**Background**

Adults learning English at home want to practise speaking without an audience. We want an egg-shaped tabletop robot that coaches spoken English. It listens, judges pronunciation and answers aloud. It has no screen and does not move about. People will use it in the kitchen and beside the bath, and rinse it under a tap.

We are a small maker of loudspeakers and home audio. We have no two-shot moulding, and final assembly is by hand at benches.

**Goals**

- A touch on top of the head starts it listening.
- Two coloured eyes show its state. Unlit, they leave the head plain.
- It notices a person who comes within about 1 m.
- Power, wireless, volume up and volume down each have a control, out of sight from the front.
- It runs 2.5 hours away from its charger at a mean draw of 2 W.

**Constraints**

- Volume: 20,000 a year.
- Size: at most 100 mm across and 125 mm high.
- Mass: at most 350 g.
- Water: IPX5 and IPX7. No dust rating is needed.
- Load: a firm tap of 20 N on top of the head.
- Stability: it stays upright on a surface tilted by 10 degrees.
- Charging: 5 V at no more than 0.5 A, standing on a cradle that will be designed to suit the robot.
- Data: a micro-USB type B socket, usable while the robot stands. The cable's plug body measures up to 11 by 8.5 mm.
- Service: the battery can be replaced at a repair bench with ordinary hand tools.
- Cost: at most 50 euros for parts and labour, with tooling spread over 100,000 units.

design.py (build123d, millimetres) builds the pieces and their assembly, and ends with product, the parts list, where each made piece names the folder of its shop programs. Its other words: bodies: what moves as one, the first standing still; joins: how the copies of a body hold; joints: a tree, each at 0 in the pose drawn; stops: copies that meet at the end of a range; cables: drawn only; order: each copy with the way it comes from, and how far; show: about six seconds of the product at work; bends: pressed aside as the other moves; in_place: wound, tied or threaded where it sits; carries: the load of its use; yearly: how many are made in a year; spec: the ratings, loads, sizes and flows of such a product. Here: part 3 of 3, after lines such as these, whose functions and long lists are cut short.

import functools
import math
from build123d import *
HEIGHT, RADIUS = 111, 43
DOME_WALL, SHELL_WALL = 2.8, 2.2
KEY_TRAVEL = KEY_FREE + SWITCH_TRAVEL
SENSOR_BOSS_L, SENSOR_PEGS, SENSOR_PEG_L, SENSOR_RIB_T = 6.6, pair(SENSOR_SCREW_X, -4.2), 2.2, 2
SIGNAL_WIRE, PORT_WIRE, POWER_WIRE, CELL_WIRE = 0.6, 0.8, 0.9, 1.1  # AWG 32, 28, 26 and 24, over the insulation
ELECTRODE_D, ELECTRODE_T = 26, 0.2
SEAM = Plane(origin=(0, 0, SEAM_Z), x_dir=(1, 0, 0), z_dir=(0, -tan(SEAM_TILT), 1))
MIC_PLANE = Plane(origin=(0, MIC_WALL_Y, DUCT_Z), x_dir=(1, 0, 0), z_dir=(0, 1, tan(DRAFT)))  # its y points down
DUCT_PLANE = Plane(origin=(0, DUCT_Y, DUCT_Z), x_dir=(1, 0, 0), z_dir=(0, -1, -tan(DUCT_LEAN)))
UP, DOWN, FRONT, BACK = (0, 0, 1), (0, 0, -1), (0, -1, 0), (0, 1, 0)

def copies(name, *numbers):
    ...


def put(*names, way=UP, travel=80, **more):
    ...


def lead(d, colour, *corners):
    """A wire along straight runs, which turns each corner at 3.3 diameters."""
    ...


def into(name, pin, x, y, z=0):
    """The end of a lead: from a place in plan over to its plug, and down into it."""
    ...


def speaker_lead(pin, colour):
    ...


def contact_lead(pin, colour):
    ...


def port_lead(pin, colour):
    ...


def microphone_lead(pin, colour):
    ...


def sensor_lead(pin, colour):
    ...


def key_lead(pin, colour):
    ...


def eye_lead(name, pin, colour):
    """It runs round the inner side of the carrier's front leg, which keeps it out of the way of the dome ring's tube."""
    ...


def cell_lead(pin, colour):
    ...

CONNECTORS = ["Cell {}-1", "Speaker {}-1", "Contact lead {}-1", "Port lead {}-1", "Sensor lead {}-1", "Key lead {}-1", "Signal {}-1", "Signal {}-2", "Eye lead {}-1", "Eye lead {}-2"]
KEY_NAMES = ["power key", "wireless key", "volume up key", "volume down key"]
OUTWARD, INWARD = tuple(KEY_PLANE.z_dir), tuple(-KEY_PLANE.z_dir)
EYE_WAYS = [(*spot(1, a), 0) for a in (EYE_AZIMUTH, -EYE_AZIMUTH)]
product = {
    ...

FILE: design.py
    # Rails: 5 V from the cradle contacts or USB, each through a Schottky diode, then a resettable fuse, to the charger alone, which draws 0.45 A at most;
    #        the cell, 3.4 to 4.2 V, 1.3 A peak, for the speaker's bridge, the regulator and the charge pump, on the cradle as well as off it;
    #        3.3 V, 0.5 A from a regulator that the on/off controller switches, for processor, radio, flash, touch chip and sensors; 1.8 V, 20 mA for the codec's core;
    #        4.5 V, 80 mA from a charge pump that the processor switches, for the eyes. Switched off, as it is shipped, the cell gives about 20 uA.
    # Speaker: the codec's class D bridge, speaker lead. Microphone: the codec's input and bias, microphone lead.
    # Eyes: 4.5 V and one data pin each, eye leads. Presence sensor: 3.3 V and one input, sensor lead.
    # Keys: the on/off controller and three inputs with pull-ups, key lead. Crown: the touch chip, one wire. Cell: plus, minus and thermistor, cell lead.
    "cables": [
        *[speaker_lead(*wire) for wire in ((1, "red"), (2, "black"))],
        *[contact_lead(*wire) for wire in ((1, "red"), (3, "black"))],
        *[port_lead(*wire) for wire in enumerate(("black", "green", "white", "red"), 1)],
        *[microphone_lead(*wire) for wire in enumerate(("yellow", "black"), 1)],
        *[sensor_lead(*wire) for wire in enumerate(("red", "yellow", "black"), 1)],
        *[key_lead(*wire) for wire in enumerate(("white", "white", "black", "white", "white"), 1)],
        *[eye_lead(name, *wire) for name in ("left eye", "right eye") for wire in enumerate(("red", "white", "black"), 1)],
        *[cell_lead(*wire) for wire in enumerate(("red", "black", "white"), 1)],
        lead(SIGNAL_WIRE, "white", (0, 0, HEIGHT - DOME_WALL - ELECTRODE_T), *into("touch", 1, 0, 0))],
    "order": [
        {"put": ["Base shell-1"]},
        {"group": "case", "steps": [
            {"put": copies("Charging contact", 2)}, put("Inner case-1", way=DOWN),  # it is moulded over them
            put("Vent adhesive ring-1", "Vent membrane-1"), put("Microphone adhesive ring-1", "Microphone membrane-1", way=FRONT, travel=10),
            put("Microphone duct-1", way=DUCT_PLANE.z_dir, travel=10), {"put": ["Contact potting-1"], "in_place": "poured"}]},
        put("@case"),
        put(*copies("Key cap", 4), way=INWARD, travel=20), put("Key mat-1", way=INWARD, travel=12),
        {"group": "keys", "steps": [{"put": ["Key board-1"]}, *[put(f"Key switch-{k}", f"Switch button-{k}", way=OUTWARD, travel=10) for k in range(1, 5)]]},
        put("@keys", way=INWARD, travel=12), put(*copies("Screw", 11, 12), way=INWARD, travel=12),
        {"group": "microphone", "steps": [
            {"put": ["Microphone boot-1"]}, put(*[f"Microphone {part}-1" for part in ("can", "cloth", "back", "terminals")], way=MIC_PLANE.z_dir, travel=10)]},
        put("@microphone"),
        {"group": "port", "steps": [{"put": ["Port board-1"]}, put("USB socket-1", "USB socket seal-1", way=DOWN, travel=10)]}, put("@port"), put(*copies("Screw", 9, 10)),
        put("Speaker gasket-1"), put("Speaker frame-1", "Speaker magnet-1", "Speaker cone-1"),
        put("Speaker cup-1"), put(*copies("Screw", 4)),
        {"group": "sensor", "steps": [{"put": ["Sensor board-1"]}, put("Presence sensor-1", way=FRONT, travel=10)]},
        {"put": ["@sensor"], "path": [[0, -SENSOR_PEG_L - 0.3, 0], [0, 0, 40]]}, put(*copies("Screw", 13, 14), way=FRONT, travel=30),
        put("Cell pad-1"), put("Chassis-1"), put(*copies("Screw", 5, 8)), put("Cell-1"),
        {"group": "plate", "steps": [{"put": ["Frame plate-1"]}, put("Cell pad-2", way=DOWN, travel=10)]}, put("@plate"),
        {"group": "main", "steps": [{"put": ["Main board-1"]}, put(*[name.format("socket") for name in CONNECTORS], travel=10)]}, put("@main"),
        put(*[name.format("plug") for name in CONNECTORS[1:6]], "Signal plug-1", travel=20),
        {"group": "carrier", "steps": [
            {"put": ["Carrier-1"]},
            *[step for k, way in enumerate(EYE_WAYS, 1) for step in (
                {"group": f"eye {k}", "steps": [{"put": [f"Eye board-{k}"]}, put(f"Eye LED-{k}", way=way, travel=5), put(f"Eye tube-{k}", way=way, travel=5)]},
                put(f"@eye {k}", way=DOWN, travel=20))],
            put("Crown pad-1", travel=10), put("Touch electrode-1", travel=10)]},
        put("@carrier", travel=40), put(*copies("Board screw", 4), travel=50),
        put("Signal plug-2", *copies("Eye lead plug", 2), travel=8), put("Cell plug-1", travel=20),
        put("Main seal-1"),
        {"group": "dome", "steps": [
            {"put": ["Dome ring-1"]}, put(*copies("Insert", 4), way=DOWN, travel=10),
            put("Dome-1", way=SEAM.z_dir, travel=50), put("Window tape-1", way=FRONT, travel=10), put("Mouth window-1", way=FRONT, travel=10)]},
        put("@dome", travel=95),
        *[step for k in range(1, 5) for step in (
            {"group": f"sealed screw {k}", "steps": [{"put": [f"Case screw-{k}"]}, put(f"Screw seal-{k}", travel=10)]},
            put(f"@sealed screw {k}", way=DOWN, travel=40))],
        put("USB plug-1", way=DOWN, travel=30), put("Grille-1", way=DOWN, travel=30), put(*copies("Screw", 15, 18), way=DOWN, travel=30),
        put(*copies("Foot pad", 3), way=DOWN, travel=10), put("Label-1", way=(1, 0, 0), travel=10),
    ],
    "show": [
        {"move": {"power key": KEY_TRAVEL}, "seconds": 0.8}, {"light": True, "seconds": 0.8}, {"move": {"power key": 0}, "seconds": 0.4},
        *[{"move": {name: travel}, "seconds": 0.5} for name in KEY_NAMES[1:] for travel in (KEY_TRAVEL, 0)],
        {"light": True, "seconds": 1}],
    "carries": [{"on": ["Dome-1"], "newtons": 20}],  # a firm tap on the crown
    "spec": {"size": [2 * RADIUS, 2 * RADIUS, HEIGHT], "grams": 310, "volts": 3.7, "watts": 2, "run_hours": 2.5, "ip": 67},  # IPX5 and IPX7, with no rating for dust
}
